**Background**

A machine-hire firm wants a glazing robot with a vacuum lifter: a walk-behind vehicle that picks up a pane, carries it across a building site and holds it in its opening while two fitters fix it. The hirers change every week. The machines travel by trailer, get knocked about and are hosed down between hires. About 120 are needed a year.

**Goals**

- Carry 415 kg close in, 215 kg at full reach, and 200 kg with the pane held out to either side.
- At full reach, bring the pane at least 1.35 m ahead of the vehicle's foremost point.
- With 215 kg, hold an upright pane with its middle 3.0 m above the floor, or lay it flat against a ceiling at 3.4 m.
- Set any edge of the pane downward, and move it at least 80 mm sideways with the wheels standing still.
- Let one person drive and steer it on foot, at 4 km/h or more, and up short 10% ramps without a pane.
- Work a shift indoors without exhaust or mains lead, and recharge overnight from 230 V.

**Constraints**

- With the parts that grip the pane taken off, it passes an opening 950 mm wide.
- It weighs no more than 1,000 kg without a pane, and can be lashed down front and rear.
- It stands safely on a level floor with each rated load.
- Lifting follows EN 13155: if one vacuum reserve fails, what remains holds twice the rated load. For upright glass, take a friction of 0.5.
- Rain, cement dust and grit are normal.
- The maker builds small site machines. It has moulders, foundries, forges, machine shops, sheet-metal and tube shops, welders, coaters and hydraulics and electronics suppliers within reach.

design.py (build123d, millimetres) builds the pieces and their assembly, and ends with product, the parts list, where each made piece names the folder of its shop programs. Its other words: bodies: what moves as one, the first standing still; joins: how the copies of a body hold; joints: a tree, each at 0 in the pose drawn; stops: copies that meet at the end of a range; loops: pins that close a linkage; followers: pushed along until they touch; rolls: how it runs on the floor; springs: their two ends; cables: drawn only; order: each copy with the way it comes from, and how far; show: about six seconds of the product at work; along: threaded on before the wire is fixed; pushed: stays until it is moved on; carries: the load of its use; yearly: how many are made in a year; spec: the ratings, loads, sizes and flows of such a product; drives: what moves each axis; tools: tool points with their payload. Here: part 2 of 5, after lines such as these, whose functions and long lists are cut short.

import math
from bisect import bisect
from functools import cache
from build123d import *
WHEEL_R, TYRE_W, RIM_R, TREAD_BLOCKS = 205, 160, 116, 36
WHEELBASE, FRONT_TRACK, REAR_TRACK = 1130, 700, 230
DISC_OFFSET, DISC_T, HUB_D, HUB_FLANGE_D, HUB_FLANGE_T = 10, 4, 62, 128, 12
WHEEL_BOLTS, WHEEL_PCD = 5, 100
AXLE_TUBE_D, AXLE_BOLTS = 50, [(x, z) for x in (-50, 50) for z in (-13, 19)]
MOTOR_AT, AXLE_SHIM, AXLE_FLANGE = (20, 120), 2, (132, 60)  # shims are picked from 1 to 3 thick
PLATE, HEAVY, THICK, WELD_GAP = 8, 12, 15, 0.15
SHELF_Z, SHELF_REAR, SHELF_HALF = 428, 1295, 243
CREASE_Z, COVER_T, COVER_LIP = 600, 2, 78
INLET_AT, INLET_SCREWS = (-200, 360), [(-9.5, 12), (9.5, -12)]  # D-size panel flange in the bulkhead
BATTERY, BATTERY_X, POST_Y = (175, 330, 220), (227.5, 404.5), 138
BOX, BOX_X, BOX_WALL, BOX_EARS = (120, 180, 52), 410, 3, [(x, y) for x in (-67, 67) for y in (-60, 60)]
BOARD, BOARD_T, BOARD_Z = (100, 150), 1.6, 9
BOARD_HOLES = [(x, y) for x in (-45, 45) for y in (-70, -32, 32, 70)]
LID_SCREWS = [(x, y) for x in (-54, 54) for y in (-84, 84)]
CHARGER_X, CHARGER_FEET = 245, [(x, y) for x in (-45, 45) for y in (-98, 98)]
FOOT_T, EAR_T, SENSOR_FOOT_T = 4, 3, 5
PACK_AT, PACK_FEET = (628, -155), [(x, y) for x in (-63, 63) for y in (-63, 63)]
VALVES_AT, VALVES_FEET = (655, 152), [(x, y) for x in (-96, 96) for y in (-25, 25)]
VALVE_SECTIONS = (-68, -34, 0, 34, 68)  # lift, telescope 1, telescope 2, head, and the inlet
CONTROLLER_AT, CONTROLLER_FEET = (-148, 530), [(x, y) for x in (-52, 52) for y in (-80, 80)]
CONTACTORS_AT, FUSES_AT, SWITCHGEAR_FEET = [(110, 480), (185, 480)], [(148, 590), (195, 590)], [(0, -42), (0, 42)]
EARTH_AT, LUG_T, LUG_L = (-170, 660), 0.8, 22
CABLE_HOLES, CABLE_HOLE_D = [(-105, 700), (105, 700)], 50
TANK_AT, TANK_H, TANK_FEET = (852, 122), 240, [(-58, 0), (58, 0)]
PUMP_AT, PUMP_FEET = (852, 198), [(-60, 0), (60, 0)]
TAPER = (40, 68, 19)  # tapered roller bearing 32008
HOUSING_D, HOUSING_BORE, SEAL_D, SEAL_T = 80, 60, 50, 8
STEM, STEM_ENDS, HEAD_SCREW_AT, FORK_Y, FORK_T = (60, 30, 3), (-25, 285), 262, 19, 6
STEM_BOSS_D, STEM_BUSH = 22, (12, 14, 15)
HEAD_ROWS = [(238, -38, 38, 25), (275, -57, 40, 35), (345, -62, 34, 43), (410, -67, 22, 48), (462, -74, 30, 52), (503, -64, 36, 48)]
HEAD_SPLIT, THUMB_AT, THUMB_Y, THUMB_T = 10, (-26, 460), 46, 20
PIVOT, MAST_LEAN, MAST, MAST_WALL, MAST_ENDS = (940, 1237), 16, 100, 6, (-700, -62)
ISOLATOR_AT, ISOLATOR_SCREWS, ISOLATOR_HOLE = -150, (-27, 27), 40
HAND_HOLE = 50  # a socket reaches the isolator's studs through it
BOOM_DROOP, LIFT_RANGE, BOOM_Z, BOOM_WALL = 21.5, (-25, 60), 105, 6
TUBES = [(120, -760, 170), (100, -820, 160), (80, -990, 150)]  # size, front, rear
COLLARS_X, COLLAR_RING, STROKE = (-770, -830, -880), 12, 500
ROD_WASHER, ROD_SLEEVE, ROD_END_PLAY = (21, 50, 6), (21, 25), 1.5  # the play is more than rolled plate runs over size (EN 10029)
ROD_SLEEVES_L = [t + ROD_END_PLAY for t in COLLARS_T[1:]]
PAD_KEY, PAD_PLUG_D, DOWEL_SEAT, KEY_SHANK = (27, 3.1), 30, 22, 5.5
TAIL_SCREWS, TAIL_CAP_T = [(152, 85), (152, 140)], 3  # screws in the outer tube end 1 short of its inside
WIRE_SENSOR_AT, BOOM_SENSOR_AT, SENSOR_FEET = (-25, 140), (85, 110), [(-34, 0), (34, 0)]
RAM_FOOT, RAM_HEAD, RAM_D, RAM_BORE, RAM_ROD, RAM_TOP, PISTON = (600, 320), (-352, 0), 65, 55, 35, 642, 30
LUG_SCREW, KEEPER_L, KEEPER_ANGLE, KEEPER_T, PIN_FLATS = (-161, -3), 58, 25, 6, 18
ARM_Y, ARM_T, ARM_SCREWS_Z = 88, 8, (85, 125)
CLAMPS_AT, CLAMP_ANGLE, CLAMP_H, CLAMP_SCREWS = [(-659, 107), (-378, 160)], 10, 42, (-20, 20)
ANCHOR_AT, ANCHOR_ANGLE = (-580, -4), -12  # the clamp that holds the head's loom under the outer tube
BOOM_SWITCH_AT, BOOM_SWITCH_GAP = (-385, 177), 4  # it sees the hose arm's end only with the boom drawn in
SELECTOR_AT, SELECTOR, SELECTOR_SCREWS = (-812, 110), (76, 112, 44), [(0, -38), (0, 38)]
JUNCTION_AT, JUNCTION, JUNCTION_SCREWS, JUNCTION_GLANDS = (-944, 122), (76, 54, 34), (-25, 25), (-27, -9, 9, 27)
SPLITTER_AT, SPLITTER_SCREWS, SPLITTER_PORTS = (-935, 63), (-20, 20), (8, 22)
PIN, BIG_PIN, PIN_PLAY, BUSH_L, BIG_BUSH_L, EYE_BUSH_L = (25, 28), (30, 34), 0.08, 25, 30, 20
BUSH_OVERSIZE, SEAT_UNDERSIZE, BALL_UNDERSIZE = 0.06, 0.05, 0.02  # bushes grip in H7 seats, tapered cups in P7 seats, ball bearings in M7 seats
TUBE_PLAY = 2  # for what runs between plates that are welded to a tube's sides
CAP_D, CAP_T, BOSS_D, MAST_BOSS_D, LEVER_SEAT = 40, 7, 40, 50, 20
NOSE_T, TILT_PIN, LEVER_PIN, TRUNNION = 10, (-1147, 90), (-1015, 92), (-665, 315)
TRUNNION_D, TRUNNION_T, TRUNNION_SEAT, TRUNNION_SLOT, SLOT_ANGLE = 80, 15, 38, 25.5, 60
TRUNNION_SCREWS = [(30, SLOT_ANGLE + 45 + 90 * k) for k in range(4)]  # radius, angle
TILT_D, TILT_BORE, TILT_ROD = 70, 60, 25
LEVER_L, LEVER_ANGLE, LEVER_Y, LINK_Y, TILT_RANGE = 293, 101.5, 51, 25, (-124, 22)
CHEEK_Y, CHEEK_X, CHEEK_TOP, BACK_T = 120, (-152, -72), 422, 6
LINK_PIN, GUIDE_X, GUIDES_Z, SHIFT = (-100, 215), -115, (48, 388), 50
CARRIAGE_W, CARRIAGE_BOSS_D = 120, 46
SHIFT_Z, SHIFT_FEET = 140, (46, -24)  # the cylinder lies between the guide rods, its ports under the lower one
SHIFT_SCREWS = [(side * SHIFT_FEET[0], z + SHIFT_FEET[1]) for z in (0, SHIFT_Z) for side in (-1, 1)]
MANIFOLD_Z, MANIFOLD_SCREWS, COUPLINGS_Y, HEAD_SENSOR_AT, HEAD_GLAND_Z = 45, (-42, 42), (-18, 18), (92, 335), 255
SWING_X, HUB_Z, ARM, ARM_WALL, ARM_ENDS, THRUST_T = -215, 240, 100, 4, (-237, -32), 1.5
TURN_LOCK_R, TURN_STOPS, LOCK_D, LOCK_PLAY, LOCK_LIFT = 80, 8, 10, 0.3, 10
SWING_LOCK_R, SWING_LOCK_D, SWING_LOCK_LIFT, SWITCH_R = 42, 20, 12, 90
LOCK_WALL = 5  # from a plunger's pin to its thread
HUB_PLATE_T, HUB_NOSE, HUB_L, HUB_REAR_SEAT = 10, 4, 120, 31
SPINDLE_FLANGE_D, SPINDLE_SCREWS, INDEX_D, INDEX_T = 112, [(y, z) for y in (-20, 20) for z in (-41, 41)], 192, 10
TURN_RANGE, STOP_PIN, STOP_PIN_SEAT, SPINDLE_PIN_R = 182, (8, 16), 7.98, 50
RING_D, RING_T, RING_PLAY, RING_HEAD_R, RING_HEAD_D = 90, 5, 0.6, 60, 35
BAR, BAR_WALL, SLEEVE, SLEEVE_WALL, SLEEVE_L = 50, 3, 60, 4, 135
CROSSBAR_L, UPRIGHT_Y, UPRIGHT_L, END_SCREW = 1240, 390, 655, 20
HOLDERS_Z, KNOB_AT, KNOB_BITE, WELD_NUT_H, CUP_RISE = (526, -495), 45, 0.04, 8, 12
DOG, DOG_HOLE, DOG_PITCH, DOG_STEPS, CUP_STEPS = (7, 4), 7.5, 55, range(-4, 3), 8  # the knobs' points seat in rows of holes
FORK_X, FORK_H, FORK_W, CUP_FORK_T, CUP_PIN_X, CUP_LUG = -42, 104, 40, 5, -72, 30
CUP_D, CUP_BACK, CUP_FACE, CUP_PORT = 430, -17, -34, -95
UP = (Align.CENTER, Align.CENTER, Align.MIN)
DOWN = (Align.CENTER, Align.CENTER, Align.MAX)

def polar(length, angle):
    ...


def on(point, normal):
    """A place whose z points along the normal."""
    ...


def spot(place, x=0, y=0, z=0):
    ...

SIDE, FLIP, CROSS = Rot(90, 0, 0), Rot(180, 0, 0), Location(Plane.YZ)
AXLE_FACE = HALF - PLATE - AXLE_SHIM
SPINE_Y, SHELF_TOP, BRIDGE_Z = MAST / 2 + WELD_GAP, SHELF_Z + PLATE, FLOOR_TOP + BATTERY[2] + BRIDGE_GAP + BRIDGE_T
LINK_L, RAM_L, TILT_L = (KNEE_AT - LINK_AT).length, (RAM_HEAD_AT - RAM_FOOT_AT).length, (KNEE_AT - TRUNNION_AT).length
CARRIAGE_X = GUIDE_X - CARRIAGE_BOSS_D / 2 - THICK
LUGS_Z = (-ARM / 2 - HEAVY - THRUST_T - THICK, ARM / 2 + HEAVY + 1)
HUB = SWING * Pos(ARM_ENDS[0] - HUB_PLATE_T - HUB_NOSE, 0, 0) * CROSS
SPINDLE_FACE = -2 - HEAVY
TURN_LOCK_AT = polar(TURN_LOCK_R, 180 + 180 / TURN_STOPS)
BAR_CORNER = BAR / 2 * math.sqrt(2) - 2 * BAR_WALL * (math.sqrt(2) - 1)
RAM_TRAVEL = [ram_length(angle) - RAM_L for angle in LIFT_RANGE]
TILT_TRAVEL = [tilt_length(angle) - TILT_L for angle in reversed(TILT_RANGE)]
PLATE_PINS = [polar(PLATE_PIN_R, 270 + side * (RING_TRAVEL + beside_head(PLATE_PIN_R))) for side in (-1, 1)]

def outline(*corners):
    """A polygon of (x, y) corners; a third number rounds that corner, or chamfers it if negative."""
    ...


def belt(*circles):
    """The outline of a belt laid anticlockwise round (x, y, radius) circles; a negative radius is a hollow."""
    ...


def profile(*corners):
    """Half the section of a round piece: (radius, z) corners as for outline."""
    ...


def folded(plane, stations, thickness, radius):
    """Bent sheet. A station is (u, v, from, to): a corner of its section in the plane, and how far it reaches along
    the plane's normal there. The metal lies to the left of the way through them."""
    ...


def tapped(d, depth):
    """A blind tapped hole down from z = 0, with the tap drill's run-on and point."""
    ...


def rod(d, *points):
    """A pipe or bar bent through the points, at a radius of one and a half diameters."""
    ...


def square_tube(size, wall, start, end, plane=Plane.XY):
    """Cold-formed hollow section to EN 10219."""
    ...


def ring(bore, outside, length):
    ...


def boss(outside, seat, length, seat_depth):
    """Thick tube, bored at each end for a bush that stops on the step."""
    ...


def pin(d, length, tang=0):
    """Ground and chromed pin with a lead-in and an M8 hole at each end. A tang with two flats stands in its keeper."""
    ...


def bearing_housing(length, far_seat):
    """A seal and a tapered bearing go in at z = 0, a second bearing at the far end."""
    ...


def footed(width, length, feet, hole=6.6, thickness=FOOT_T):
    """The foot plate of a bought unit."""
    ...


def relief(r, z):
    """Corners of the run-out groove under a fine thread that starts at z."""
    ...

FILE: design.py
def make_pad_plug():  # M30 x 1.5, screwed in flush with a pin spanner; z = 0 is the back of the pad
    r, nose = PAD_PLUG_D / 2, PAD_KEY[0] / 2
    with BuildPart() as plug:
        revolve(profile((0, -KEY_SHANK), (r, -KEY_SHANK), (r, 0), (nose, 0), (nose, PAD_KEY[1], -0.3), (0, PAD_KEY[1])))
        with Locations((-8, 0), (8, 0)):
            Hole(2)
    return plug.part


def make_pad_dowel():  # z = 0 is the back of the pad
    r, head = DOWEL_SEAT / 2 + 0.04, PAD_KEY[0] / 2
    with BuildPart() as dowel:
        revolve(profile((0, -KEY_SHANK), (r, -KEY_SHANK, -0.5), (r, 0), (head, 0), (head, PAD_KEY[1], -0.3), (0, PAD_KEY[1])))
    return dowel.part


def make_long_rod_sleeve():  # in the middle collar
    return ring(*ROD_SLEEVE, ROD_SLEEVES_L[0])


def make_rod_sleeve():  # in the nose collar
    return ring(*ROD_SLEEVE, ROD_SLEEVES_L[1])


ANCHOR_SCREWS = [tuple(spot(Pos(ANCHOR_AT) * Rot(0, 0, ANCHOR_ANGLE), 0, y))[:2] for y in CLAMP_SCREWS]


def make_loom_tab():
    under, x = BOOM_Z - TUBES[0][0] / 2, ANCHOR_AT[0]
    with BuildPart() as tab:
        extrude(belt((x + 35, under, 0), (x - 25, under, 0), (*ANCHOR_SCREWS[0], 13)), PLATE)
        with Locations(*ANCHOR_SCREWS):
            Hole(3)
    return tab.part


def make_switch_tab():  # it stands up past the outer tube's left side
    x, z = BOOM_SWITCH_AT
    with BuildPart() as tab:
        extrude(outline((x - 20, z - 50), (x + 20, z - 50), (x + 20, z + 16, 8), (x - 20, z + 16, 8)), PLATE)
        with Locations(BOOM_SWITCH_AT):
            Hole(9)
    return tab.part


def make_pivot_cheek():
    with BuildPart() as cheek:
        extrude(outline((-105, 62, 4), (-92, 24, 15), (0, -58, 48), (150, 10, 20), (168, 62, 4)), NOSE_T)
        Hole(BIG_PIN[0] / 2)
        with Locations(polar(KEEPER_L, KEEPER_ANGLE)):
            Hole(4)
    return cheek.part


def make_ram_lug():
    under = BOOM_Z - TUBES[0][0] / 2
    with BuildPart() as lug:
        extrude(belt((-90, under, 0), (-470, under, 0), (*RAM_HEAD, 32), (-180, -18, 24)), PLATE)
        with Locations(RAM_HEAD):
            Hole(PIN[0] / 2)
        with Locations(LUG_SCREW, (RAM_HEAD[0] + KEEPER_L, RAM_HEAD[1])):
            Hole(4)
    return lug.part


def make_tail_cap():
    x, y = TUBES[0][2] + 2 * TAIL_CAP_T, TUBES[0][0] / 2 + TAIL_CAP_T
    with BuildPart() as cap:
        add(folded(Plane.XY, [(u, v, 64, BOOM_Z + y - 5) for u, v in ((x - 38, -y), (x, -y), (x, y), (x - 38, y))], TAIL_CAP_T, TAIL_CAP_T))
        with Locations(*[Pos(u, 0, z) * SIDE for u, z in TAIL_SCREWS]):
            Hole(3.3)
    return cap.part


KEPT_LENGTHS, TANG = (TUBES[0][0] + 2 * NOSE_T, 2 * (SPINE_Y + PLATE), MAST), KEEPER_T - 0.5  # the pins of the boom, the ram's foot and its head


def make_boom_pin():
    return pin(BIG_PIN[0], KEPT_LENGTHS[0], TANG)


def make_keeper():  # it holds a pin by its flats, so that the pin turns only in its bushes
    with BuildPart() as keeper:
        with BuildSketch():
            add(belt((0, 0, 22), (KEEPER_L, 0, 13)))
            with BuildSketch(mode=Mode.SUBTRACT):
                Circle(BIG_PIN[0] / 2 + 0.2)
                Rectangle(2 * BIG_PIN[0], PIN_FLATS + 0.2, mode=Mode.INTERSECT)
        extrude(amount=KEEPER_T)
        with Locations((KEEPER_L, 0)):
            Hole(4.5)
    return keeper.part


def make_ram_foot_pin():
    return pin(PIN[0], KEPT_LENGTHS[1], TANG)


def make_ram_head_pin():
    return pin(PIN[0], KEPT_LENGTHS[2], TANG)


def make_pin_cap():
    with BuildPart() as cap:
        revolve(profile((4.5, 0), (CAP_D / 2, 0, -0.5), (CAP_D / 2, CAP_T, -2), (9, CAP_T), (4.5, CAP_T - 4.5)))
    return cap.part


def make_hose_arm():
    with BuildPart() as arm:
        extrude(outline((-985, 54, 6), (-765, 54, 40), (-640, 72, 40), (-560, 105, 100), (-352, 124, 10), (-365, 197, 10), (-405, 190, 10), (-425, 166, 30), (-680, 143, 60), (-765, 166, 40), (-985, 166, 6)), ARM_T)
        with Locations(*[(COLLARS_X[2] + THICK / 2, z) for z in ARM_SCREWS_Z]):
            Hole(4.5)
        with Locations(SELECTOR_AT), Locations(*SELECTOR_SCREWS):
            Hole(3)
        with Locations(*[Pos(at) * Rot(0, 0, CLAMP_ANGLE) * Pos(0, y) for at in CLAMPS_AT for y in CLAMP_SCREWS]):
            Hole(3)
        with Locations(SPLITTER_AT), Locations(*[(x, 0) for x in SPLITTER_SCREWS]):
            Hole(2.75)
    return arm.part


def make_valve_cover():
    z, y = SELECTOR[1] / 2 + COVER_T, SELECTOR[2] + COVER_T
    with BuildPart() as cover:
        add(folded(Plane.YZ, [(u, v, -173, 50) for u, v in ((z, 1), (z, y), (-z, y), (-z, 1))], COVER_T, COVER_T))
        with Locations(*[(-130, side * z, y / 2) for side in (-1, 1)]):  # the hoses leave here
            Box(100, 4 * COVER_T + 2, y + 2, mode=Mode.SUBTRACT)
        with Locations(Pos(0, 0, SELECTOR[2] / 2) * SIDE):
            Hole(3.3)
        with Locations(*[(JUNCTION_AT[0] - SELECTOR_AT[0] + x, JUNCTION_AT[1] - SELECTOR_AT[1]) for x in JUNCTION_SCREWS]):
            Hole(2.75)
    return cover.part


# ---------------------------------------------------------------- nose and tilt linkage


def make_nose_plate(seat=TRUNNION_SEAT):
    with BuildPart() as plate:
        extrude(belt((COLLARS_X[2], 52, 0), (COLLARS_X[2], 206, 0), (-705, 215, -55), (*TRUNNION, 48), (-715, 306, 60), (-1130, 177, 28), (*TILT_PIN, 38)), NOSE_T)
        with Locations(TILT_PIN, LEVER_PIN):
            Hole(BOSS_D / 2 + WELD_GAP)
        with Locations(TRUNNION):
            Hole(seat / 2)
            with Locations(Rot(0, 0, SLOT_ANGLE)):  # the cylinder's journal comes in here
                Box(TRUNNION_D, TRUNNION_SLOT, NOSE_T, align=(Align.MIN, Align.CENTER, Align.MIN), mode=Mode.SUBTRACT)
            with Locations(*[polar(*screw) for screw in TRUNNION_SCREWS]):
                Hole(4)
    return plate.part


def make_long_boss():
    return boss(BOSS_D, PIN[1], 2 * CHEEK_Y - 1, BUSH_L)


def make_lever_boss():
    return boss(BOSS_D, PIN[1], 2 * LEVER_Y - 1, BUSH_L)


def make_trunnion_cap():  # its spigot stands in the nose plate, and its bush takes a journal of the tilt cylinder
    r, seat, floor = (TRUNNION_SEAT - 0.04) / 2, PIN[1] / 2, EYE_BUSH_L - NOSE_T
    with BuildPart() as cap:
        revolve(profile((0, floor), (seat, floor), (seat, -NOSE_T, -0.5), (r, -NOSE_T, -1), (r, 0), (TRUNNION_D / 2, 0, -0.5), (TRUNNION_D / 2, TRUNNION_T, -2), (0, TRUNNION_T)))
        Hole(5)
        with Locations(*[polar(*screw) for screw in TRUNNION_SCREWS]):
            Hole(4.5)
    return cap.part


def make_lever():
    with BuildPart() as lever:
        extrude(belt((0, 0, 26), (-7, 165, 60), (0, LEVER_L, 26), (-195, 160, -200)), HEAVY)
        with Locations((0, 0), (0, LEVER_L)):
            Hole(LEVER_SEAT / 2)
    return lever.part


def make_lever_pin():
    end = LEVER_Y + HEAVY - 0.3
    half = [((PIN[0] - PIN_PLAY) / 2, LEVER_Y, -0.5), (LEVER_SEAT / 2 - 0.015, LEVER_Y), (LEVER_SEAT / 2 - 0.015, end, -1), (0, end)]
    with BuildPart() as part:
        revolve(profile(*((r, -z, *rest) for r, z, *rest in reversed(half)), *half))
        with Locations(Pos(0, 0, end), FLIP * Pos(0, 0, end)):
            add(tapped(8, 16), mode=Mode.SUBTRACT)
    return part.part


def make_link_plate():
    with BuildPart() as link:
        extrude(belt((0, 0, 32), (LINK_L / 2, -150, -146), (LINK_L, 0, 26), (LINK_L / 2, -120, 163)), HEAVY)
        Hole(BOSS_D / 2 + WELD_GAP)
        with Locations((LINK_L, 0)):
            Hole(PIN[1] / 2)
    return link.part


def make_link_spacer():
    return ring(PIN[0] + 1, 32, LEVER_Y - LINK_Y - HEAVY - 1)


# ---------------------------------------------------------------- tilt bracket and side shift


def make_bracket_cheek():
    front, rear = CHEEK_X
    with BuildPart() as cheek:
        extrude(outline((front, -32, 8), (32, -32, 30), (32, 36, 30), (rear, 36, 15), (rear, CHEEK_TOP, 10), (front, CHEEK_TOP, 10)), HEAVY)
        with Locations((0, 0), LINK_PIN):
            Hole(PIN[0] / 2)
        with Locations(*[(GUIDE_X, z) for z in GUIDES_Z]):
            Hole(BIG_PIN[0] / 2)
        with Locations((GUIDE_X, SHIFT_Z)):
            Hole(4.5)
    return cheek.part


def make_bracket_back():
    front, rear = CHEEK_X
    with BuildPart() as back:
        add(folded(Plane.XZ, [(x, z, -CHEEK_Y, CHEEK_Y) for x, z in ((rear, 150), (rear, CHEEK_TOP), (front + 10, CHEEK_TOP))], BACK_T, 6))
        with BuildSketch(Plane.YZ.offset(rear)):  # the link swings through here
            with Locations((0, 220)):
                RectangleRounded(2 * (LINK_Y + HEAVY) + 16, 220, 15)
            with Locations(Pos(HEAD_SENSOR_AT) * Rot(0, 0, 90)), Locations(*SENSOR_FEET):
                Circle(3)
            with Locations((HEAD_SENSOR_AT[0], HEAD_GLAND_Z)):
                Circle(6)
        extrude(amount=-BACK_T, mode=Mode.SUBTRACT)
    return back.part


def make_bracket_pin():
    return pin(PIN[0], 2 * (CHEEK_Y + HEAVY))


def make_guide_rod():
    return pin(BIG_PIN[0], 2 * (CHEEK_Y + HEAVY))


def make_carriage_plate():
    y = CARRIAGE_W / 2
    with BuildPart() as plate:
        extrude(outline((-y, -38, 8), (y, -38, 8), (y, GUIDES_Z[1] + 22, 8), (-y, GUIDES_Z[1] + 22, 8)), THICK)
        with Locations(*SHIFT_SCREWS):
            Hole(4.5)
        with Locations(*[(y, MANIFOLD_Z - 30) for y in MANIFOLD_SCREWS]):
            Hole(3)
    return plate.part


def make_carriage_boss():
    return boss(CARRIAGE_BOSS_D, BIG_PIN[1], CARRIAGE_W, BIG_BUSH_L)


def swing_lug(reach, radius, hole):
    root = CARRIAGE_X - SWING_X
    with BuildPart() as lug:
        extrude(belt((root, -50, 0), (root, 50, 0), (-reach, 0, radius)), THICK)
        Hole(PIN[0] / 2)
        with Locations((-reach, 0)):
            Hole(hole / 2)
    return lug.part


def make_swing_lug():
    return swing_lug(SWING_LOCK_R, 30, SWING_LOCK_D + 2 * LOCK_WALL)


def make_switch_lug():  # the lower lug; the arm's ear covers its switch only with the arm ahead
    return swing_lug(SWITCH_R, 16, 12)


def make_swing_pin():
    return pin(PIN[0], LUGS_Z[1] + THICK - LUGS_Z[0])


# ---------------------------------------------------------------- swing arm and hub


def make_arm_box():
    return square_tube(ARM, ARM_WALL, *ARM_ENDS, Plane.YZ)


def make_arm_ear():
    stop = CARRIAGE_X - SWING_X - 10  # its shoulders meet the carriage at a quarter turn
    with BuildPart() as ear:
        extrude(belt((0, 0, 60), (-40, stop, 10), (-110, 28, 8), (-110, -28, 8), (-40, -stop, 10)), HEAVY)
        Hole(PIN[1] / 2)
        with Locations(*[polar(SWING_LOCK_R, angle) for angle in (90, 180, 270)]):
            Hole((SWING_LOCK_D + LOCK_PLAY) / 2)
    return ear.part


def make_hub_plate():
    corner = ARM / 2 - 2
    with BuildPart() as plate:
        extrude(belt((corner, -corner, 10), (corner, corner, 10), (-corner, corner, 10), (*TURN_LOCK_AT, 23), (-30, -85, 18), (*PLATE_PINS[1], 12)), HUB_PLATE_T)
        Hole(HOUSING_D / 2 + WELD_GAP)
        with Locations(TURN_LOCK_AT):
            Hole(10)
        with Locations(*PLATE_PINS):
            Hole(STOP_PIN_SEAT / 2)
    return plate.part


def make_hub_housing():
    return bearing_housing(HUB_L, HUB_REAR_SEAT)


SPINDLE_THREAD = (HUB_L - HUB_REAR_SEAT + TAPER[2], HUB_L + 3)


def make_spindle():
    r, flange = TAPER[0] / 2, SPINDLE_FLANGE_D / 2
    with BuildPart() as spindle:
        revolve(profile((0, SPINDLE_FACE - 8), (r - 0.1, SPINDLE_FACE - 8, -1), (r - 0.1, SPINDLE_FACE), (flange, SPINDLE_FACE, -1), (flange, SPINDLE_FACE + HEAVY, -1), (SEAL_D / 2, SPINDLE_FACE + HEAVY),
                        (SEAL_D / 2, SEAL_T, -1), (r, SEAL_T), *relief(r, SPINDLE_THREAD[0]), (r, SPINDLE_THREAD[1], -1.2), (0, SPINDLE_THREAD[1])))
        with Locations(*SPINDLE_SCREWS):
            Hole(5)
        with Locations((0, SPINDLE_PIN_R)):
            Hole(STOP_PIN_SEAT / 2)
    return spindle.part


def make_stop_ring():  # it runs greased on the housing's nose, shut in between the hub plate and the spindle's flange
    with BuildPart() as stop:
        with BuildSketch():
            Circle(RING_D / 2)
            with Locations((0, -RING_HEAD_R)):
                Circle(RING_HEAD_D / 2)
            fillet(vertices().filter_by_position(Axis.Y, -RING_D / 2, -HOUSING_D / 2), RING_T / 2)
        extrude(amount=RING_T)
        Hole((HOUSING_D + RING_PLAY) / 2)
    return stop.part


def make_index_disc():
    with BuildPart() as disc:
        Cylinder(INDEX_D / 2, INDEX_T, align=UP)
        Hole(TAPER[0] / 2 + 0.1)
        with Locations(*SPINDLE_SCREWS):
            Hole(5.5)
        with PolarLocations(TURN_LOCK_R, TURN_STOPS, 180 / TURN_STOPS):
            Hole((LOCK_D + LOCK_PLAY) / 2)
    return disc.part


# ---------------------------------------------------------------- cup frame


def frame_bar(start, end, screws):
    with BuildPart() as bar:
        add(square_tube(BAR, BAR_WALL, start, end))
        with Locations(*[on((BAR / 2, 0, z), (1, 0, 0)) for z in screws]):  # a screw in a rivet nut keeps the sleeve from sliding off
            Hole(4.5, BAR_WALL)
    return bar.part


KNOB = Pos(0, 0, KNOB_AT) * on((0, 0, 0), (1, -1, 0))
DOG_HOLES = [Rot(turn, 0, 0) * Pos(0, 0, UPRIGHT_Y + k * DOG_PITCH) * KNOB * Pos(0, 0, BAR_CORNER) for turn in (0, 180) for k in DOG_STEPS]
# The rows in the uprights set the cups in pairs, equally far above and below the spindle
CUP_HOLES = [Rot(turn, 0, 0) * Pos(0, 0, side * (HOLDERS_Z[0] + CUP_RISE - k * DOG_PITCH - SLEEVE / 2) - CUP_RISE) * KNOB * Pos(0, 0, BAR_CORNER)
             for turn, side in ((0, 1), (180, -1)) for k in range(CUP_STEPS)]


def make_crossbar():
    with BuildPart() as bar:
        add(frame_bar(-CROSSBAR_L / 2, CROSSBAR_L / 2, (2 * END_SCREW - CROSSBAR_L / 2, CROSSBAR_L / 2 - 2 * END_SCREW)))
        with Locations(*DOG_HOLES):
            Hole(DOG_HOLE / 2, 10)
    return bar.part


def make_upright():
    with BuildPart() as bar:
        add(frame_bar(0, UPRIGHT_L, (UPRIGHT_L - END_SCREW,)))
        with Locations(on((-BAR / 2, 0, 9), (-1, 0, 0))):  # drains rain and the plating bath
            Hole(3, BAR_WALL)
        with Locations(*CUP_HOLES):
            Hole(DOG_HOLE / 2, 10)
    return bar.part


def make_sleeve():
    with BuildPart() as sleeve:
        add(square_tube(SLEEVE, SLEEVE_WALL, -SLEEVE_L / 2, SLEEVE_L / 2))
        with Locations(KNOB):
            Cylinder(5.5, SLEEVE, align=UP, mode=Mode.SUBTRACT)
    return sleeve.part


def make_fork_spacer():
    with BuildPart() as spacer:
        Box(-FORK_X - SLEEVE / 2, 25, 70)
    return spacer.part


def make_cup_fork():
    tip, z = CUP_PIN_X - 15, FORK_H / 2
    with BuildPart() as fork:
        add(folded(Plane.XZ, [(u, v, -FORK_W / 2, FORK_W / 2) for u, v in ((tip, -z), (FORK_X, -z), (FORK_X, z), (tip, z))], CUP_FORK_T, 1.5 * CUP_FORK_T))
        with Locations((CUP_PIN_X, 0)):
            Hole(6.25)
    return fork.part


def make_control_board():
    with BuildPart() as board:
        with BuildSketch():
            Rectangle(*BOARD)
            with Locations(*BOARD_HOLES):
                Circle(1.75, mode=Mode.SUBTRACT)
        extrude(amount=BOARD_T)
    return board.part


# ---------------------------------------------------------------- bought: wheels and drive


def make_tyre():  # 16 x 6.50-8, turf tread
    half = [(RIM_R - 14, TYRE_W / 2 - 14), (RIM_R + 1, TYRE_W / 2 - 14), (RIM_R + 1, TYRE_W / 2 - 6), (150, TYRE_W / 2 + 1, 90), (WHEEL_R - 4, TYRE_W / 2 - 6, 22), (WHEEL_R, 25, 300)]
    rows = (-29, 0, 29)
    with BuildPart() as tyre:
        revolve(profile(*half, *((r, -z, *rest) for r, z, *rest in reversed(half))))
        grooves = [Solid.revolve(profile((WHEEL_R - 7, z - 2.5), (WHEEL_R + 1, z - 2.5), (WHEEL_R + 1, z + 2.5), (WHEEL_R - 7, z + 2.5)), 360, Axis.Z) for z in (-43.5, -14.5, 14.5, 43.5)]
        add(grooves, mode=Mode.SUBTRACT)
        with Locations(*[Rot(0, 0, (k + row % 2 / 2) * 360 / TREAD_BLOCKS) * Pos(WHEEL_R - 6, 0, z) * Rot(18 - 36 * (row % 2), 0, 0)
                         for k in range(TREAD_BLOCKS) for row, z in enumerate(rows)]):
            Box(10, 7, 29, align=(Align.MIN, Align.CENTER, Align.CENTER), mode=Mode.SUBTRACT)
        with Locations(*[Rot(0, 0, k * 360 / TREAD_BLOCKS) * Pos(WHEEL_R - 10, 0, z) * Rot(0, -math.copysign(28, z), 0) for k in range(TREAD_BLOCKS) for z in (-63, 63)]):
            Box(24, 8, 40, align=(Align.MIN, Align.CENTER, Align.CENTER), mode=Mode.SUBTRACT)
    return tyre.part


VALVE_SEAT = Rot(0, 0, -72) * Pos(90, 0, 41) * Rot(0, -25, 0)


def make_rim():  # 8 inch, five bolts
    bead, edge, face = RIM_R - 14, TYRE_W / 2 - 14, DISC_OFFSET + DISC_T
    with BuildPart() as rim:
        revolve(profile((HUB_D / 2 + 0.25, DISC_OFFSET), (80, DISC_OFFSET), (80, -30), (bead - 4, -42), (bead - 4, -edge - 4), (RIM_R, -edge - 8), (RIM_R, -edge), (bead, -edge), (bead, edge), (RIM_R, edge), (RIM_R, edge + 9, 3),
                        (RIM_R - 6, edge + 9, 2), (RIM_R - 9, edge + 3, 3), (bead - 4, edge + 3, 4), (bead - 6, 44, 5), (84, 38, 5), (78, face, 6), (HUB_D / 2 + 0.25, face)))
        with PolarLocations(WHEEL_PCD / 2, WHEEL_BOLTS):
            Hole(6.5)
        with Locations(VALVE_SEAT):
            Cylinder(4, 12, align=DOWN, mode=Mode.SUBTRACT)
            Cylinder(7, 8, align=UP, mode=Mode.SUBTRACT)
    return rim.part


def make_tyre_valve():
    with BuildPart() as valve:
        revolve(profile((0, -8), (4, -8), (4, 0), (6.5, 0), (4.5, 10), (4.5, 28, -1), (0, 28)))
    return valve.part


SHAFT_Y = (280, FRONT_TRACK / 2 + DISC_OFFSET - HUB_FLANGE_T)


def make_transaxle():
    with BuildPart() as axle:
        Cylinder(AXLE_TUBE_D / 2, 2 * SHAFT_Y[1] - 2, rotation=(90, 0, 0))
        extrude(SIDE * Pos(0, 0, -35) * belt((0, 0, 82), (*MOTOR_AT, 66)), 90)
        chamfer(axle.edges().filter_by(lambda e: e.length > 100 and abs(e.center().Y) < 60 and e.bounding_box().size.Y < 1), 8)
        with Locations(on((MOTOR_AT[0], 35, MOTOR_AT[1]), (0, 1, 0))):
            Cylinder(57, 150, align=UP)
            Cylinder(45, 182, align=UP)  # brake
        with Locations((MOTOR_AT[0] + 55, 110, MOTOR_AT[1] + 15)):
            Box(30, 60, 40)
        for side in (-1, 1):
            with Locations((0, side * (AXLE_FACE - HEAVY / 2), 3)):
                Box(AXLE_FLANGE[0], HEAVY, AXLE_FLANGE[1])
            with Locations(*[on((x, side * AXLE_FACE, z), (0, side, 0)) for x, z in AXLE_BOLTS]):
                Hole(5, HEAVY)
            with Locations(on((0, side * SHAFT_Y[0], 0), (0, side, 0))):
                Cylinder(15.03, 100, align=UP, mode=Mode.SUBTRACT)
                Cylinder(19, 10.2, align=UP, mode=Mode.SUBTRACT)
    return axle.part


def make_drive_hub():
    start, back, face = *SHAFT_Y, SHAFT_Y[1] + HUB_FLANGE_T
    with BuildPart() as hub:
        revolve(profile((0, start + 0.1), (18.9, start + 0.1), (18.9, start + 10.1), (15, start + 10.1), (15, back), (HUB_FLANGE_D / 2, back), (HUB_FLANGE_D / 2, face), (HUB_D / 2, face), (HUB_D / 2, face + 9, -2),
                        (16, face + 9), (16, face + 20, -3), (0, face + 20)))
        with Locations((0, 0, face)), PolarLocations(WHEEL_PCD / 2, WHEEL_BOLTS):
            Hole(6, HUB_FLANGE_T)
    return hub.part


def make_taper_cup():  # z = 0 is the back of its cone
    with BuildPart() as cup:
        revolve(profile((31.05, 4.5), (TAPER[1] / 2, 4.5), (TAPER[1] / 2, TAPER[2]), (27.05, TAPER[2])))
    return cup.part


def make_taper_cone():  # with its rollers
    with BuildPart() as cone:
        revolve(profile((TAPER[0] / 2, 0), (26, 0), (31, 4.5), (27.5, TAPER[2] - 1.8), (24, TAPER[2]), (TAPER[0] / 2, TAPER[2])))
    return cone.part


def bush(bore, seat, length):
    with BuildPart() as part:
        revolve(profile((bore / 2, 0), ((seat + BUSH_OVERSIZE) / 2, 0, -0.6), ((seat + BUSH_OVERSIZE) / 2, length, -0.6), (bore / 2, length)))
    return part.part

def slotted_nut(d, outside, height):
    """Bearing lock nut to DIN 981."""
    with BuildPart() as nut:
        add(ring(d, outside, height))
        with PolarLocations(outside / 2, 4):
            Box(5, 6, 3 * height, mode=Mode.SUBTRACT)
    return nut.part


# ---------------------------------------------------------------- bought: cylinders, each along its x, but the shift cylinder along its y


def along_x(*corners):
    return Solid.revolve(outline(*corners), 360, Axis.X)


RAM_EYES, TILT_EYE = (2 * SPINE_Y - 1, MAST - 2 * PLATE - 1), 2 * LINK_Y - 1  # widths; each eye takes two bushes


def make_ram_barrel():
    top, r = RAM_TOP - 40, RAM_D / 2
    with BuildPart() as barrel:
        add(along_x((20, 0), (20, r, -8), (top, r), (top, r + 2), (RAM_TOP, r + 2, -4), (RAM_TOP, 0)))
        Cylinder(24, RAM_EYES[0], rotation=(90, 0, 0))
        with Locations((100, 0, r + 16)):  # counterbalance valve and pressure transducer
            Box(70, 50, 44)
        add(rod(10, (130, 0, r + 17), (top - 20, 0, r + 17), (top - 6, 0, r - 3)))
        add(along_x((top + RAM_TRAVEL[0] - RAM_TRAVEL[1] - PISTON, 0), (top + RAM_TRAVEL[0] - RAM_TRAVEL[1] - PISTON, RAM_BORE / 2), (top, RAM_BORE / 2), (top, RAM_ROD / 2 + 0.04), (RAM_TOP, RAM_ROD / 2 + 0.04), (RAM_TOP, 0)), mode=Mode.SUBTRACT)
        with Locations(SIDE):
            Hole(PIN[1] / 2)
    return barrel.part


def make_ram_rod():
    piston = RAM_TOP - 40 - RAM_TRAVEL[1]
    with BuildPart() as ram:
        add(along_x((piston - PISTON, 0), (piston - PISTON, RAM_BORE / 2 - 0.04), (piston, RAM_BORE / 2 - 0.04), (piston, RAM_ROD / 2), (RAM_L, RAM_ROD / 2), (RAM_L, 0)))
        with Locations(Pos(RAM_L, 0, 0) * SIDE):
            Cylinder(24, RAM_EYES[1])
            Hole(PIN[1] / 2)
    return ram.part


GLAND, NECK, STUD, STUD_THREAD = 30, 36, 65, 40
ROD_SEAT = COLLARS_X[1] - COLLARS_X[0]  # the back of the collar that the rod drives


def make_telescope_barrel():  # held by its neck
    floor = GLAND + PISTON + STROKE
    with BuildPart() as barrel:
        add(along_x((-NECK, 12.54), (-NECK, 17.5, -1), (0, 17.5), (0, 25, -1), (floor + 45, 25, -4), (floor + 45, 0), (floor, 0), (floor, 20), (GLAND, 20), (GLAND, 12.54)))
        with Locations((floor + 5, 0, 43)):  # holding valves
            Box(70, 36, 42)
        add(rod(8, (floor - 25, 0, 34), (GLAND + 5, 0, 34), (GLAND - 10, 0, 20)))
    return barrel.part


def make_telescope_rod():
    shoulder, piston = ROD_SEAT + ROD_WASHER[2], GLAND + STROKE
    with BuildPart() as ram:
        add(along_x((shoulder - STUD, 0), (shoulder - STUD, 10, -1), (shoulder, 10), (shoulder, 12.5), (piston, 12.5), (piston, 19.96), (piston + PISTON, 19.96), (piston + PISTON, 0)))
    return ram.part


TILT_GLAND = -56
TILT_PORTS = [on((238 + side * 41, y, 63), (side, 0, 0)) for side in (-1, 1) for y in (-11.2, 11.2)]


def make_tilt_barrel():
    floor, width, r = TILT_GLAND + PISTON + TILT_TRAVEL[1] - TILT_TRAVEL[0], TUBES[2][0] - TUBE_PLAY, TILT_D / 2
    journal, tip, gland = (PIN[0] - PIN_PLAY) / 2, TUBES[2][0] / 2 + EYE_BUSH_L - 0.5, TILT_ROD / 2 + 0.04
    with BuildPart() as barrel:
        add(along_x((TILT_GLAND - 22, 0), (TILT_GLAND - 22, r, -4), (floor + 10, r, -6), (floor + 10, 0)))
        Box(60, width, TILT_D + 4)
        revolve(outline((0, -tip), (journal, -tip, -1), (journal, tip, -1), (0, tip)), Axis.Y)
        with Locations((238, 0, 51)):  # holding valves
            Box(82, 46, 50)
        add(rod(8, (200, 0, r + 11), (-50, 0, r + 11), (-62, 0, r - 3)))
        add(rod(8, (275, 0, r + 11), (floor - 45, 0, r + 11), (floor - 33, 0, r - 3)))
        add(along_x((TILT_GLAND - 22, 0), (TILT_GLAND - 22, gland), (TILT_GLAND, gland), (TILT_GLAND, TILT_BORE / 2), (floor, TILT_BORE / 2), (floor, 0)), mode=Mode.SUBTRACT)
        with Locations(*TILT_PORTS):
            Hole(6.5, 9)
    return barrel.part


def make_tilt_rod():
    piston, r = TILT_GLAND + TILT_TRAVEL[1], TILT_BORE / 2 - 0.04
    with BuildPart() as ram:
        add(along_x((-TILT_L, 0), (-TILT_L, TILT_ROD / 2), (piston, TILT_ROD / 2), (piston, r), (piston + PISTON, r), (piston + PISTON, 0)))
        with Locations(Pos(-TILT_L, 0, 0) * SIDE):
            Cylinder(24, TILT_EYE)
            Hole(PIN[1] / 2)
    return ram.part


def make_grease_nipple():  # DIN 3404, button head 16, M10 x 1
    with BuildPart() as nipple:
        add(hex_nut(10, 4, 17, False))
        revolve(profile((0, -5), (5, -5), (5, 6), (8, 6), (8, 9, -1), (0, 9)))
    return nipple.part


def make_hose_fitting():  # G1/4 to 24 degree cone, with its nut; z = 0 is the port's face
    with BuildPart() as fitting:
        add(hex_nut(12, 16, 19, False))
        Cylinder(6.5, 8, align=DOWN)
        Cylinder(8, 30, align=UP)
    return fitting.part


SHIFT_PORTS = [on((0, y, -34 - SHIFT_Z), (0, 0, -1)) for y in (-22, 22)]
SHIFT_HOLES = [on((-CARRIAGE_BOSS_D / 2, y, z - SHIFT_Z), (-1, 0, 0)) for y, z in SHIFT_SCREWS]


def make_shift_barrel():  # two pipes lead down behind the guide to its port block
    depth, (y, z) = CARRIAGE_BOSS_D / 2, SHIFT_FEET
    with BuildPart() as barrel:
        Cylinder(20, 2 * SHIFT + 36, rotation=(90, 0, 0))
        with Locations(*[(-depth / 2, side * y, -7) for side in (-1, 1)]):
            Box(depth, 20, 54)
        with Locations((-depth, 0, z - SHIFT_Z)):
            Box(depth + 12, CARRIAGE_W, 20, align=(Align.MIN, Align.CENTER, Align.CENTER))
        add([rod(8, (10, at, 0), (depth + 5, at, 0), (depth + 5, at, z - SHIFT_Z), (10, at, z - SHIFT_Z)) for at in (-SHIFT - 4, SHIFT + 4)])
        with Locations(*SHIFT_PORTS):
            Hole(6.5, 9)
        with Locations(SIDE):
            Cylinder(16, 2 * SHIFT + 12, mode=Mode.SUBTRACT)
            Hole(8.04)
        with Locations(*SHIFT_HOLES):
            Hole(4, 16)
    return barrel.part


def make_shift_rod():  # through rod, held at both cheeks
    with BuildPart() as ram:
        with Locations(SIDE):
            Cylinder(8, 2 * CHEEK_Y)
            Cylinder(15.96, 12)
        with Locations(*[on((0, side * CHEEK_Y, 0), (0, side, 0)) for side in (-1, 1)]):
            Hole(4, 18)
    return ram.part


# ---------------------------------------------------------------- bought: head


def lock_body(d, lift, thread):
    """Spring index plunger with a pin of diameter d; z = 0 is the face that it is screwed into."""
    with BuildPart() as body:
        with BuildSketch():
            RegularPolygon(d / 2 + LOCK_WALL + 1, 6, major_radius=False)
        extrude(amount=12)
        Cylinder(d / 2 + LOCK_WALL, thread, align=DOWN)
        Hole(d / 2 + 0.04)
        with Locations((0, 0, -8)):
            Cylinder(d / 2 + 2, 4 + lift, align=UP, mode=Mode.SUBTRACT)
    return body.part


def lock_pin(d, lift, thread, grip, grip_d):
    r, tip = d / 2, -thread - lift
    with BuildPart() as plunger:
        revolve(profile((0, tip), (r, tip, -1), (r, -8), (r + 1.9, -8), (r + 1.9, -4), (r, -4), (r, 13), (r + 3, 13), (r + 3, grip - 12, 3), (grip_d / 2, grip - 9, 1), (grip_d / 2, grip, 3), (0, grip)))
    return plunger.part


SWITCH_L = 45


def make_swing_switch():  # with its lock nut; z = 0 is its face
    with BuildPart() as switch:
        Cylinder(6, SWITCH_L, align=DOWN)
        with Locations((0, 0, -THICK - 4)):
            add(hex_nut(12, 4, 17, False))
    return switch.part


BOOM_SWITCH_OUT = ARM_Y - BOOM_SWITCH_GAP - TUBES[0][0] / 2 - PLATE  # from its tab to its face


def make_boom_switch():  # with its lock nut; z = 0 is its face
    with BuildPart() as switch:
        Cylinder(9, SWITCH_L, align=DOWN)
        with Locations((0, 0, -BOOM_SWITCH_OUT)):
            add(hex_nut(18, 4, 24, False))
    return switch.part


TURN_LOCK_THREAD = HUB_PLATE_T + HUB_NOSE - SPINDLE_FACE - 1


def make_stop_pin():  # dowel pin ISO 8734
    r, length = STOP_PIN[0] / 2, STOP_PIN[1]
    with BuildPart() as dowel:
        revolve(profile((0, 0), (r, 0, -0.8), (r, length, -0.8), (0, length)))
    return dowel.part


def make_cup_plate():
    edge = CUP_D / 2 - 43
    with BuildPart() as plate:
        add(along_x((CUP_BACK - 12, 0), (CUP_BACK - 12, edge), (CUP_BACK - 5, edge, 2), (CUP_BACK - 4, 88), (CUP_BACK, 82, 3), (CUP_BACK, 0)))
        extrude(Pos(0, 0, -CUP_LUG / 2) * belt((CUP_BACK - 2, -17, 0), (0, 0, 15), (CUP_BACK - 2, 17, 0)), CUP_LUG)
        with Locations(on((CUP_BACK - 8, 0, CUP_PORT), (1, 0, 0))):  # G1/4 elbow
            Cylinder(9, 26, align=UP)
        with Locations(on((CUP_BACK + 10, 0, CUP_PORT), (1, 0, 0))):
            Hole(3, 30)
        with Locations((CUP_BACK + 8, 0, CUP_PORT)):
            Cylinder(4, 10, align=DOWN, mode=Mode.SUBTRACT)
        Cylinder(6.1, CUP_LUG, mode=Mode.SUBTRACT)
    return plate.part


def make_cup_seal():
    r = CUP_D / 2
    with BuildPart() as seal:
        add(along_x((CUP_BACK - 12, r - 55), (CUP_BACK - 12, r - 43), (CUP_BACK - 3, r - 43), (CUP_BACK - 3, r - 29, 6), (CUP_FACE + 5, r, 2), (CUP_FACE, r, 1), (CUP_FACE, r - 15), (CUP_FACE + 3, r - 35), (CUP_FACE + 1, r - 55)))
    return seal.part


def make_star_knob():  # z = 0 is the dog point of its M10 stud
    with BuildPart() as knob:
        revolve(profile((0, 0), (DOG[0] / 2, 0, -0.5), (DOG[0] / 2, DOG[1]), (5, DOG[1]), (5, 30), (11, 30), (13, 44), (0, 44)))
        with BuildSketch(Plane.XY.offset(44)):
            Circle(33)
            with PolarLocations(38, 5):
                Circle(14, mode=Mode.SUBTRACT)
            fillet(vertices(), 5)
        extrude(amount=15)
        fillet(knob.faces().sort_by(Axis.Z)[-1].edges(), 3)
    return knob.part


def make_tube_plug():
    with BuildPart() as plug:
        with BuildSketch():
            RectangleRounded(BAR, BAR, 2 * BAR_WALL)
        extrude(amount=5)
        with BuildSketch():  # its ribs grip
            RectangleRounded(BAR - 2 * BAR_WALL + 0.08, BAR - 2 * BAR_WALL + 0.08, BAR_WALL + 0.04)
        extrude(amount=-15)
    return plug.part


def make_vacuum_manifold():
    with BuildPart() as manifold:
        add(footed(100, 20, [(x, 0) for x in MANIFOLD_SCREWS]))
        with Locations((0, 24, 0)):
            Box(64, 44, 38, align=UP)
        with Locations(*[(x, 30, 38) for x in COUPLINGS_Y]):  # quick couplings
            Cylinder(13, 30, align=UP)
    return manifold.part


def make_cup_tap():  # shuts off a circuit's upper cup; z = 0 is the face of the coupling
    with BuildPart() as tap:
        Cylinder(11, 26, align=UP)
        with Locations(on((0, 6, 14), (0, -1, 0.45))):
            Cylinder(10, 78, align=UP)
    return tap.part


def make_hose_clamp():  # DIN 3015, group 4; its two halves are drawn as one
    with BuildPart() as clamp:
        with BuildSketch():
            RectangleRounded(30, 59, 6)
        extrude(amount=CLAMP_H)
        with Locations(on((0, 0, CLAMP_H / 2), (1, 0, 0))):
            Hole(15)
        with Locations(*[(0, y, CLAMP_H) for y in CLAMP_SCREWS]):
            CounterBoreHole(3.3, 5.5, 4)
    return clamp.part


def make_vacuum_splitter():  # each circuit comes in from behind and leaves downward to two cups
    with BuildPart() as block:
        with Locations((0, -9, 0)):
            Box(60, 36, 30, align=DOWN)
        with Locations(*[(x, 0) for x in SPLITTER_SCREWS]):
            Hole(2.5, 10)
        for depth in SPLITTER_PORTS:
            with Locations(on((30, -19, -depth), (1, 0, 0)), *[on((x, -27, -depth), (0, -1, 0)) for x in SPLITTER_SCREWS]):
                Hole(4, 7)
    return block.part


def make_dust_cap():
    r = HOUSING_D / 2
    with BuildPart() as cap:
        revolve(profile((0, 5), (r - 2, 5), (r - 2, 0), (r - 0.3, 0), (r - 0.3, -15), (r + 2, -15), (r + 2, 7, 3), (0, 7)))
    return cap.part


def make_selector_valve():
    with BuildPart() as valve:
        Box(*SELECTOR, align=UP)
        chamfer(valve.edges().filter_by(Axis.X), 3)
        with Locations(*[(x, y, SELECTOR[2]) for x, y in SELECTOR_SCREWS]):
            CounterBoreHole(3.3, 5.5, 11)
        with Locations(*[on((0, side * SELECTOR[1] / 2, SELECTOR[2] / 2), (0, side, 0)) for side in (-1, 1)]):
            Hole(3, 11)
    return valve.part


JUNCTION_ENTRIES = [on((x, -JUNCTION[1] / 2, JUNCTION[2] / 2), (0, -1, 0)) for x in JUNCTION_GLANDS]


def make_junction_box():
    with BuildPart() as box:
        with BuildSketch():
            RectangleRounded(*JUNCTION[:2], 5)
        extrude(amount=JUNCTION[2])
        fillet(box.faces().sort_by(Axis.Z)[-1].edges(), 2)
        with Locations(*[Pos(x, 0, 0) * FLIP for x in JUNCTION_SCREWS]):
            Hole(2.5, 12)
        with Locations(*JUNCTION_ENTRIES):
            Hole(6, 10)
    return box.part


def make_inclinometer():
    with BuildPart() as sensor:
        add(footed(82, 36, SENSOR_FEET, thickness=SENSOR_FOOT_T))
        Box(50, 36, 22, align=UP)
    return sensor.part


def make_wire_sensor():
    with BuildPart() as sensor:
        add(footed(82, 36, SENSOR_FEET, thickness=SENSOR_FOOT_T))
        with BuildSketch(Pos(0, 18)):
            RectangleRounded(52, 100, 14)
        extrude(amount=60)
    return sensor.part


# ---------------------------------------------------------------- bought: tiller head


@cache
def tiller_shell():
    with BuildPart() as shell:
        for z, front, back, half in HEAD_ROWS:
            with BuildSketch(Plane.XY.offset(z)):
                with Locations(((front + back) / 2, 0)):
                    RectangleRounded(back - front, 2 * half, 0.55 * half)
        loft()
        with Locations((0, 0, STEM_ENDS[1])):
            Box(STEM[0] + 0.4, STEM[1] + 0.4, 60, align=DOWN, mode=Mode.SUBTRACT)
        for side in (-1, 1):
            with Locations(on((0, side * (STEM[1] / 2 + 6), HEAD_SCREW_AT), (0, side, 0))):
                Cylinder(8, 30, align=UP, mode=Mode.SUBTRACT)
                Hole(3.3, 8)
            with Locations(on((THUMB_AT[0], side * THUMB_Y, THUMB_AT[1]), (0, side, 0))):
                Box(300, 300, 30, align=UP, mode=Mode.SUBTRACT)
    return shell.part


def make_tiller_head():
    with BuildPart() as head:
        add(tiller_shell())
        split(bisect_by=Plane.YZ.offset(HEAD_SPLIT), keep=Keep.BOTTOM)
    return head.part


def make_tiller_grips():
    (x, z), y = THUMB_AT, THUMB_Y + THUMB_T
    with BuildPart() as grips:
        add(tiller_shell())
        split(bisect_by=Plane.YZ.offset(HEAD_SPLIT))
        for side in (-1, 1):
            path = Edge.make_spline([(x, side * y, z), (6, side * 125, z - 12), (42, side * 148, 395), (40, side * 112, 330), (29, side * 14, 306)], [(0, side, 0), (0, -side, -0.1)])
            add(Solid.sweep(Face(Wire.make_circle(18, Plane(path @ 0, z_dir=path % 0))), path))
    return grips.part


def make_thumb_wheel():
    with BuildPart() as wheel:
        extrude(belt((0, 0, 31), (0, -42, 9)), THUMB_T)
        fillet(wheel.faces().sort_by(Axis.Z)[-1].edges(), 4)
    return wheel.part


def make_belly_pad():
    _, front, back, half = HEAD_ROWS[-1]
    with BuildPart() as pad:
        with BuildSketch():
            with Locations(((front + back) / 2 - 4, 0)):
                RectangleRounded(back - front - 12, 2 * half - 4, 26)
        extrude(amount=24)
        fillet(pad.faces().sort_by(Axis.Z)[-1].edges(), 16)
    return pad.part


# ---------------------------------------------------------------- bought: supply, hydraulics, vacuum and controls


def make_battery():
    with BuildPart() as battery:
        Box(*BATTERY, align=UP)
        fillet(battery.edges().filter_by(Axis.Z), 8)
        with Locations(*[(0, y, BATTERY[2]) for y in (-POST_Y, POST_Y)]):
            Cylinder(9, 16, align=UP)
    return battery.part


def make_power_pack():  # tank, pump block and motor
    with BuildPart() as pack:
        add(footed(148, 148, PACK_FEET))
        revolve(profile((0, 0), (65, 0), (65, 200), (68, 200), (68, 255), (57, 255), (57, 410, 10), (0, 410)))
        with Locations((0, 55, 228)):
            Box(70, 40, 50)
        with Locations((-72, 0, 200)):  # oil filler with breather
            Cylinder(13, 62, align=UP)
        with Locations((-22, 0, 410), (22, 0, 410)):
            Cylinder(6, 14, align=UP)
    return pack.part


def make_valve_block():
    with BuildPart() as block:
        add(footed(210, 70, VALVES_FEET))
        Box(170, 70, 80, align=UP)
        with Locations(*[Pos(x, 0, 45) * SIDE for x in VALVE_SECTIONS[:-1]]):
            Cylinder(15, 164)
        with Locations(*[(x, y, 80) for x in VALVE_SECTIONS for y in (-18, 18)]):
            Cylinder(9, 20, align=UP)
    return block.part


def make_traction_controller():
    with BuildPart() as controller:
        add(footed(122, 180, CONTROLLER_FEET))
        Box(118, 138, 42, align=UP)
        with Locations(*[(x, 45, 42) for x in (-42, -14, 14, 42)]):
            Cylinder(8, 10, align=UP)
    return controller.part


def make_contactor():
    with BuildPart() as contactor:
        add(footed(50, 102, SWITCHGEAR_FEET))
        Box(50, 62, 62, align=UP)
        with Locations((-14, 0, 62), (14, 0, 62)):
            Cylinder(7, 14, align=UP)
    return contactor.part


def fuse_holder(ways, stud_d):
    with BuildPart() as holder:
        add(footed(36, 102, SWITCHGEAR_FEET))
        Box(32, 66, 26, align=UP)
        with Locations((0, 0, 26)), GridLocations(16, 44, ways, 2):
            Cylinder(stud_d / 2, 12, align=UP)
    return holder.part


def make_charger():
    with BuildPart() as charger:
        add(footed(120, 214, CHARGER_FEET, 5.5, EAR_T))
        Box(120, 176, 60, align=UP)
        with Locations(*[(x, 0, 60) for x in range(-48, 49, 16)]):
            Box(8, 176, 10, align=DOWN, mode=Mode.SUBTRACT)
    return charger.part


SOCKET_D, SOCKET_L, SOCKET_Z, PLUG_L = 20, 10, 32, 22
SOCKETS = [Location(Plane((x, side * BOX[1] / 2, SOCKET_Z), (1, 0, 0), (0, side, 0))) for side in (-1, 1) for x in (-30, 0, 30)]


def make_control_box():
    width, length, height = BOX
    with BuildPart() as box:
        add(footed(width + 28, 140, BOX_EARS, 5.5, EAR_T))
        with BuildSketch():
            RectangleRounded(width, length, 6)
        extrude(amount=height)
        with BuildSketch(Plane.XY.offset(BOX_WALL)):
            Rectangle(width - 2 * BOX_WALL, length - 2 * BOX_WALL)
            with Locations(*LID_SCREWS):
                Circle(6, mode=Mode.SUBTRACT)
        extrude(amount=height, mode=Mode.SUBTRACT)
        with Locations(*BOARD_HOLES):
            Cylinder(3.5, BOARD_Z, align=UP)
        with Locations(*[(x, y, BOARD_Z) for x, y in BOARD_HOLES]):
            Hole(1.5, 7.5)
        with Locations(*[(x, y, height) for x, y in LID_SCREWS]):
            Hole(2, 12)
        with Locations(*SOCKETS):
            Cylinder(SOCKET_D / 2, SOCKET_L, align=UP)
    return box.part


def make_harness_plug():  # z = 0 is the face of its socket
    r = SOCKET_D / 2
    with BuildPart() as plug:
        revolve(profile((0, 0), (r, 0), (r, 2 - SOCKET_L), (r + 3, 2 - SOCKET_L, -0.5), (r + 3, PLUG_L - SOCKET_L, -2), (0, PLUG_L - SOCKET_L)))
    return plug.part


def make_box_lid():
    with BuildPart() as lid:
        with BuildSketch():
            RectangleRounded(*BOX[:2], 6)
        extrude(amount=BOX_WALL)
        with Locations(*LID_SCREWS):
            Hole(2.25)
    return lid.part


def make_vacuum_tank():
    with BuildPart() as tank:
        add(footed(134, 40, TANK_FEET))
        revolve(profile((0, 0), (45, 0), (45, TANK_H, 25), (6, TANK_H), (6, TANK_H - 12), (0, TANK_H - 12)))
    return tank.part


def make_vacuum_valve():  # filter, check valve, release valve and vacuum switch in one block
    with BuildPart() as valve:
        Cylinder(6, 10, align=DOWN)
        Box(50, 36, 36, align=UP)
        with Locations(on((25, 0, 18), (1, 0, 0))):
            Cylinder(14, 16, align=UP)
    return valve.part


def make_vacuum_pump():
    with BuildPart() as pump:
        add(footed(138, 54, PUMP_FEET))
        with Locations((-25, 0, 0)):
            Box(46, 54, 92, align=UP)
        with Locations(on((-5, 0, 32), (1, 0, 0))):
            Cylinder(25, 54, align=UP)
    return pump.part


def make_stop_button():  # 22 mm
    with BuildPart() as button:
        revolve(profile((0, -45), (10, -45), (10, -PLATE), (11, -PLATE), (11, 0), (15, 0), (15, 8), (9, 8), (9, 14), (19, 14), (19, 26, 8), (0, 26)))
    return button.part


def make_vacuum_gauge():
    with BuildPart() as gauge:
        revolve(profile((0, -18), (5, -18), (5, 0), (21, 0), (21, 9, -1.5), (18, 9), (18, 8), (0, 8)))
    return gauge.part


def make_mains_inlet():
    with BuildPart() as inlet:
        add(footed(26, 31, INLET_SCREWS, 3.4))
        revolve(profile((0, -28), (11.8, -28), (11.8, 0), (11, 0), (11, 9, -2), (0, 9)))
    return inlet.part


def make_isolator():
    with BuildPart() as isolator:
        add(footed(66, 44, [(x, 0) for x in ISOLATOR_SCREWS], 5.5))
        Cylinder(ISOLATOR_HOLE / 2 - 0.5, 40, align=DOWN)
        Cylinder(11, 14, align=UP)
    return isolator.part


def make_mast_plug():
    r = HAND_HOLE / 2
    with BuildPart() as plug:
        revolve(profile((0, 0), (r - 3, 0), (r - 3, -MAST_WALL - 2), (r + 0.2, -MAST_WALL - 2, -1), (r + 0.2, 0), (r + 3, 0), (r + 3, 3, 2), (0, 3)))
    return plug.part


def make_isolator_key():
    with BuildPart() as key:
        extrude(belt((0, 0, 12), (30, 0, 7)), 14)
        fillet(key.faces().sort_by(Axis.Z)[-1].edges(), 3)
    return key.part


def make_pendant():
    with BuildPart() as pendant:
        with BuildSketch():
            RectangleRounded(68, 170, 14)
        extrude(amount=42)
        fillet(pendant.faces().sort_by(Axis.Z)[-1].edges(), 6)
        with Locations((0, -22, 42)), GridLocations(28, 22, 2, 5):
            Cylinder(9, 3, align=UP)
        with Locations((0, 58, 42)):
            Cylinder(16, 14, align=UP)
    return pendant.part


# ---------------------------------------------------------------- bought: fasteners

ACROSS_FLATS = {6: 10, 8: 13, 10: 16, 12: 18, 20: 30}
NUT_H = {6: 5.2, 10: 8.4, 12: 10.8, 20: 18}
HEX_HEAD = {6: 4, 8: 5.3, 10: 6.4, 12: 7.5}
BUTTON_HEAD = {3: 5.7, 4: 7.6, 5: 9.5, 6: 10.5, 8: 14, 10: 17.5}
SOCKET_HEAD = {6: 10, 10: 16}
KEY = {3: 2, 4: 2.5, 5: 3, 6: 4, 8: 5, 10: 6}


def shank(d, length):
    return Solid.revolve(profile((0, 0), (d / 2, 0), (d / 2, -length, -0.07 * d), (0, -length)), 360, Axis.Z)


def hex_nut(d, height, flats=None, bored=True):
    flats = flats or ACROSS_FLATS[d]
    with BuildPart() as nut:
        with BuildSketch():
            RegularPolygon(flats / 2, 6, major_radius=False)
        extrude(amount=height)
        revolve(profile((0, 0), (flats * 0.49, 0), (flats * 0.58, flats * 0.05), (flats * 0.58, height - flats * 0.05), (flats * 0.49, height), (0, height)), mode=Mode.INTERSECT)
        if bored:
            Hole(d / 2)
    return nut.part


def nylon_nut(d):
    height, flats = NUT_H[d], ACROSS_FLATS[d]
    with BuildPart() as nut:
        add(hex_nut(d, height, bored=False))
        revolve(profile((0, height), (0.47 * flats, height), (0.4 * flats, height + 0.3 * d), (0, height + 0.3 * d)))
        Hole(d / 2)
    return nut.part


def hex_bolt(d, length):
    with BuildPart() as bolt:
        add([hex_nut(d, HEX_HEAD[d], bored=False), shank(d, length)])
    return bolt.part


def socket_screw(d, length, top, *head):
    with BuildPart() as screw:
        add(shank(d, length))
        revolve(profile(*head))
        with BuildSketch(Plane.XY.offset(top)):
            RegularPolygon(KEY[d] / 2, 6, major_radius=False)
        extrude(amount=-0.4 * d, mode=Mode.SUBTRACT)
    return screw.part


def button_screw(d, length):
    r, top = BUTTON_HEAD[d] / 2, 0.55 * d
    return socket_screw(d, length, top, (0, 0), (r, 0), (r, 0.15 * top), (0.75 * r, 0.7 * top), (0.5 * r, top), (0, top))


def cap_screw(d, length):
    return socket_screw(d, length, d, (0, 0), (SOCKET_HEAD[d] / 2, 0), (SOCKET_HEAD[d] / 2, d, -0.1 * d), (0, d))


def sunk_screw(d, length):
    return socket_screw(d, length, 0, (0, 0), (1.12 * d, 0), (d / 2, -0.62 * d), (0, -0.62 * d))


def make_tiller_bolt():  # shoulder screw ISO 7379, 12 x 50, M10
    r, shoulder = STEM_BUSH[0] / 2 - 0.025, 2 * (FORK_Y + FORK_T)
    return socket_screw(10, shoulder + 16, 9, (0, -shoulder), (r, -shoulder, -0.3), (r, 0), (9, 0), (9, 9, -1), (0, 9))


def make_gland():  # M12
    with BuildPart() as gland:
        add(hex_nut(12, 3.5, 15, False))
        revolve(profile((0, -8), (6, -8), (6, 5.5), (8.35, 5.5), (8.35, 16), (7.95, 17.1), (6, 22), (0, 22)))
        Hole(3.25)
    return gland.part


RIVET_GRIP, RIVET_FLANGE = 3, 0.8


def make_rivet_nut():  # z = 0 is the blind side of the wall; its upset is left out
    with BuildPart() as nut:
        revolve(profile((3, -9), (4.5, -9), (4.5, RIVET_GRIP + 0.03), (6.5, RIVET_GRIP + 0.03), (6.5, RIVET_GRIP + RIVET_FLANGE), (3, RIVET_GRIP + RIVET_FLANGE)))
    return nut.part


def make_earth_lug():
    with BuildPart() as lug:
        extrude(belt((0, 0, 8), (LUG_L - 3, 0, 2.5)), LUG_T)
        with Locations(on((LUG_L, 0, 3), (1, 0, 0))):
            Cylinder(2.8, 10, align=DOWN)
            Hole(2, 8)
        Hole(4.2)
    return lug.part


def make_grommet():
    r = CABLE_HOLE_D / 2
    with BuildPart() as grommet:
        revolve(profile((r - 4, -3, 1), (r + 2, -3, 1), (r + 2, 0), (r, 0), (r, PLATE), (r + 2, PLATE), (r + 2, PLATE + 3, 1), (r - 4, PLATE + 3, 1)))
    return grommet.part


# ---------------------------------------------------------------- places


def sides(inner, thickness, base=Location()):
    """Two plates that stand lengthwise, left then right."""
    return [base * Pos(0, -inner, 0) * SIDE, base * Pos(0, inner + thickness, 0) * SIDE]


def ends(place, length):
    """The two ends of something along its z, each looking outward."""
    return [place * Pos(0, 0, length / 2), place * FLIP * Pos(0, 0, length / 2)]


def spread(places, points, z=0):
    return [place * Pos(x, y, z) for place in places for x, y in points]


def sunk(places, depth):
    return [place * Pos(0, 0, -depth) for place in places]


FORWARD = Location(Plane((0, 0, 0), (0, -1, 0), (-1, 0, 0)))
KINGPIN = Pos(WHEELBASE, 0, 0)
FRONT_HUBS, REAR_HUBS = (ends(Pos(x, 0, WHEEL_R) * SIDE, 0) for x in (0, WHEELBASE))
WHEELS = sunk(FRONT_HUBS, -FRONT_TRACK / 2) + sunk(REAR_HUBS, -REAR_TRACK / 2)
HOUSINGS = [KINGPIN * Pos(0, 0, SHELF_Z), HUB]
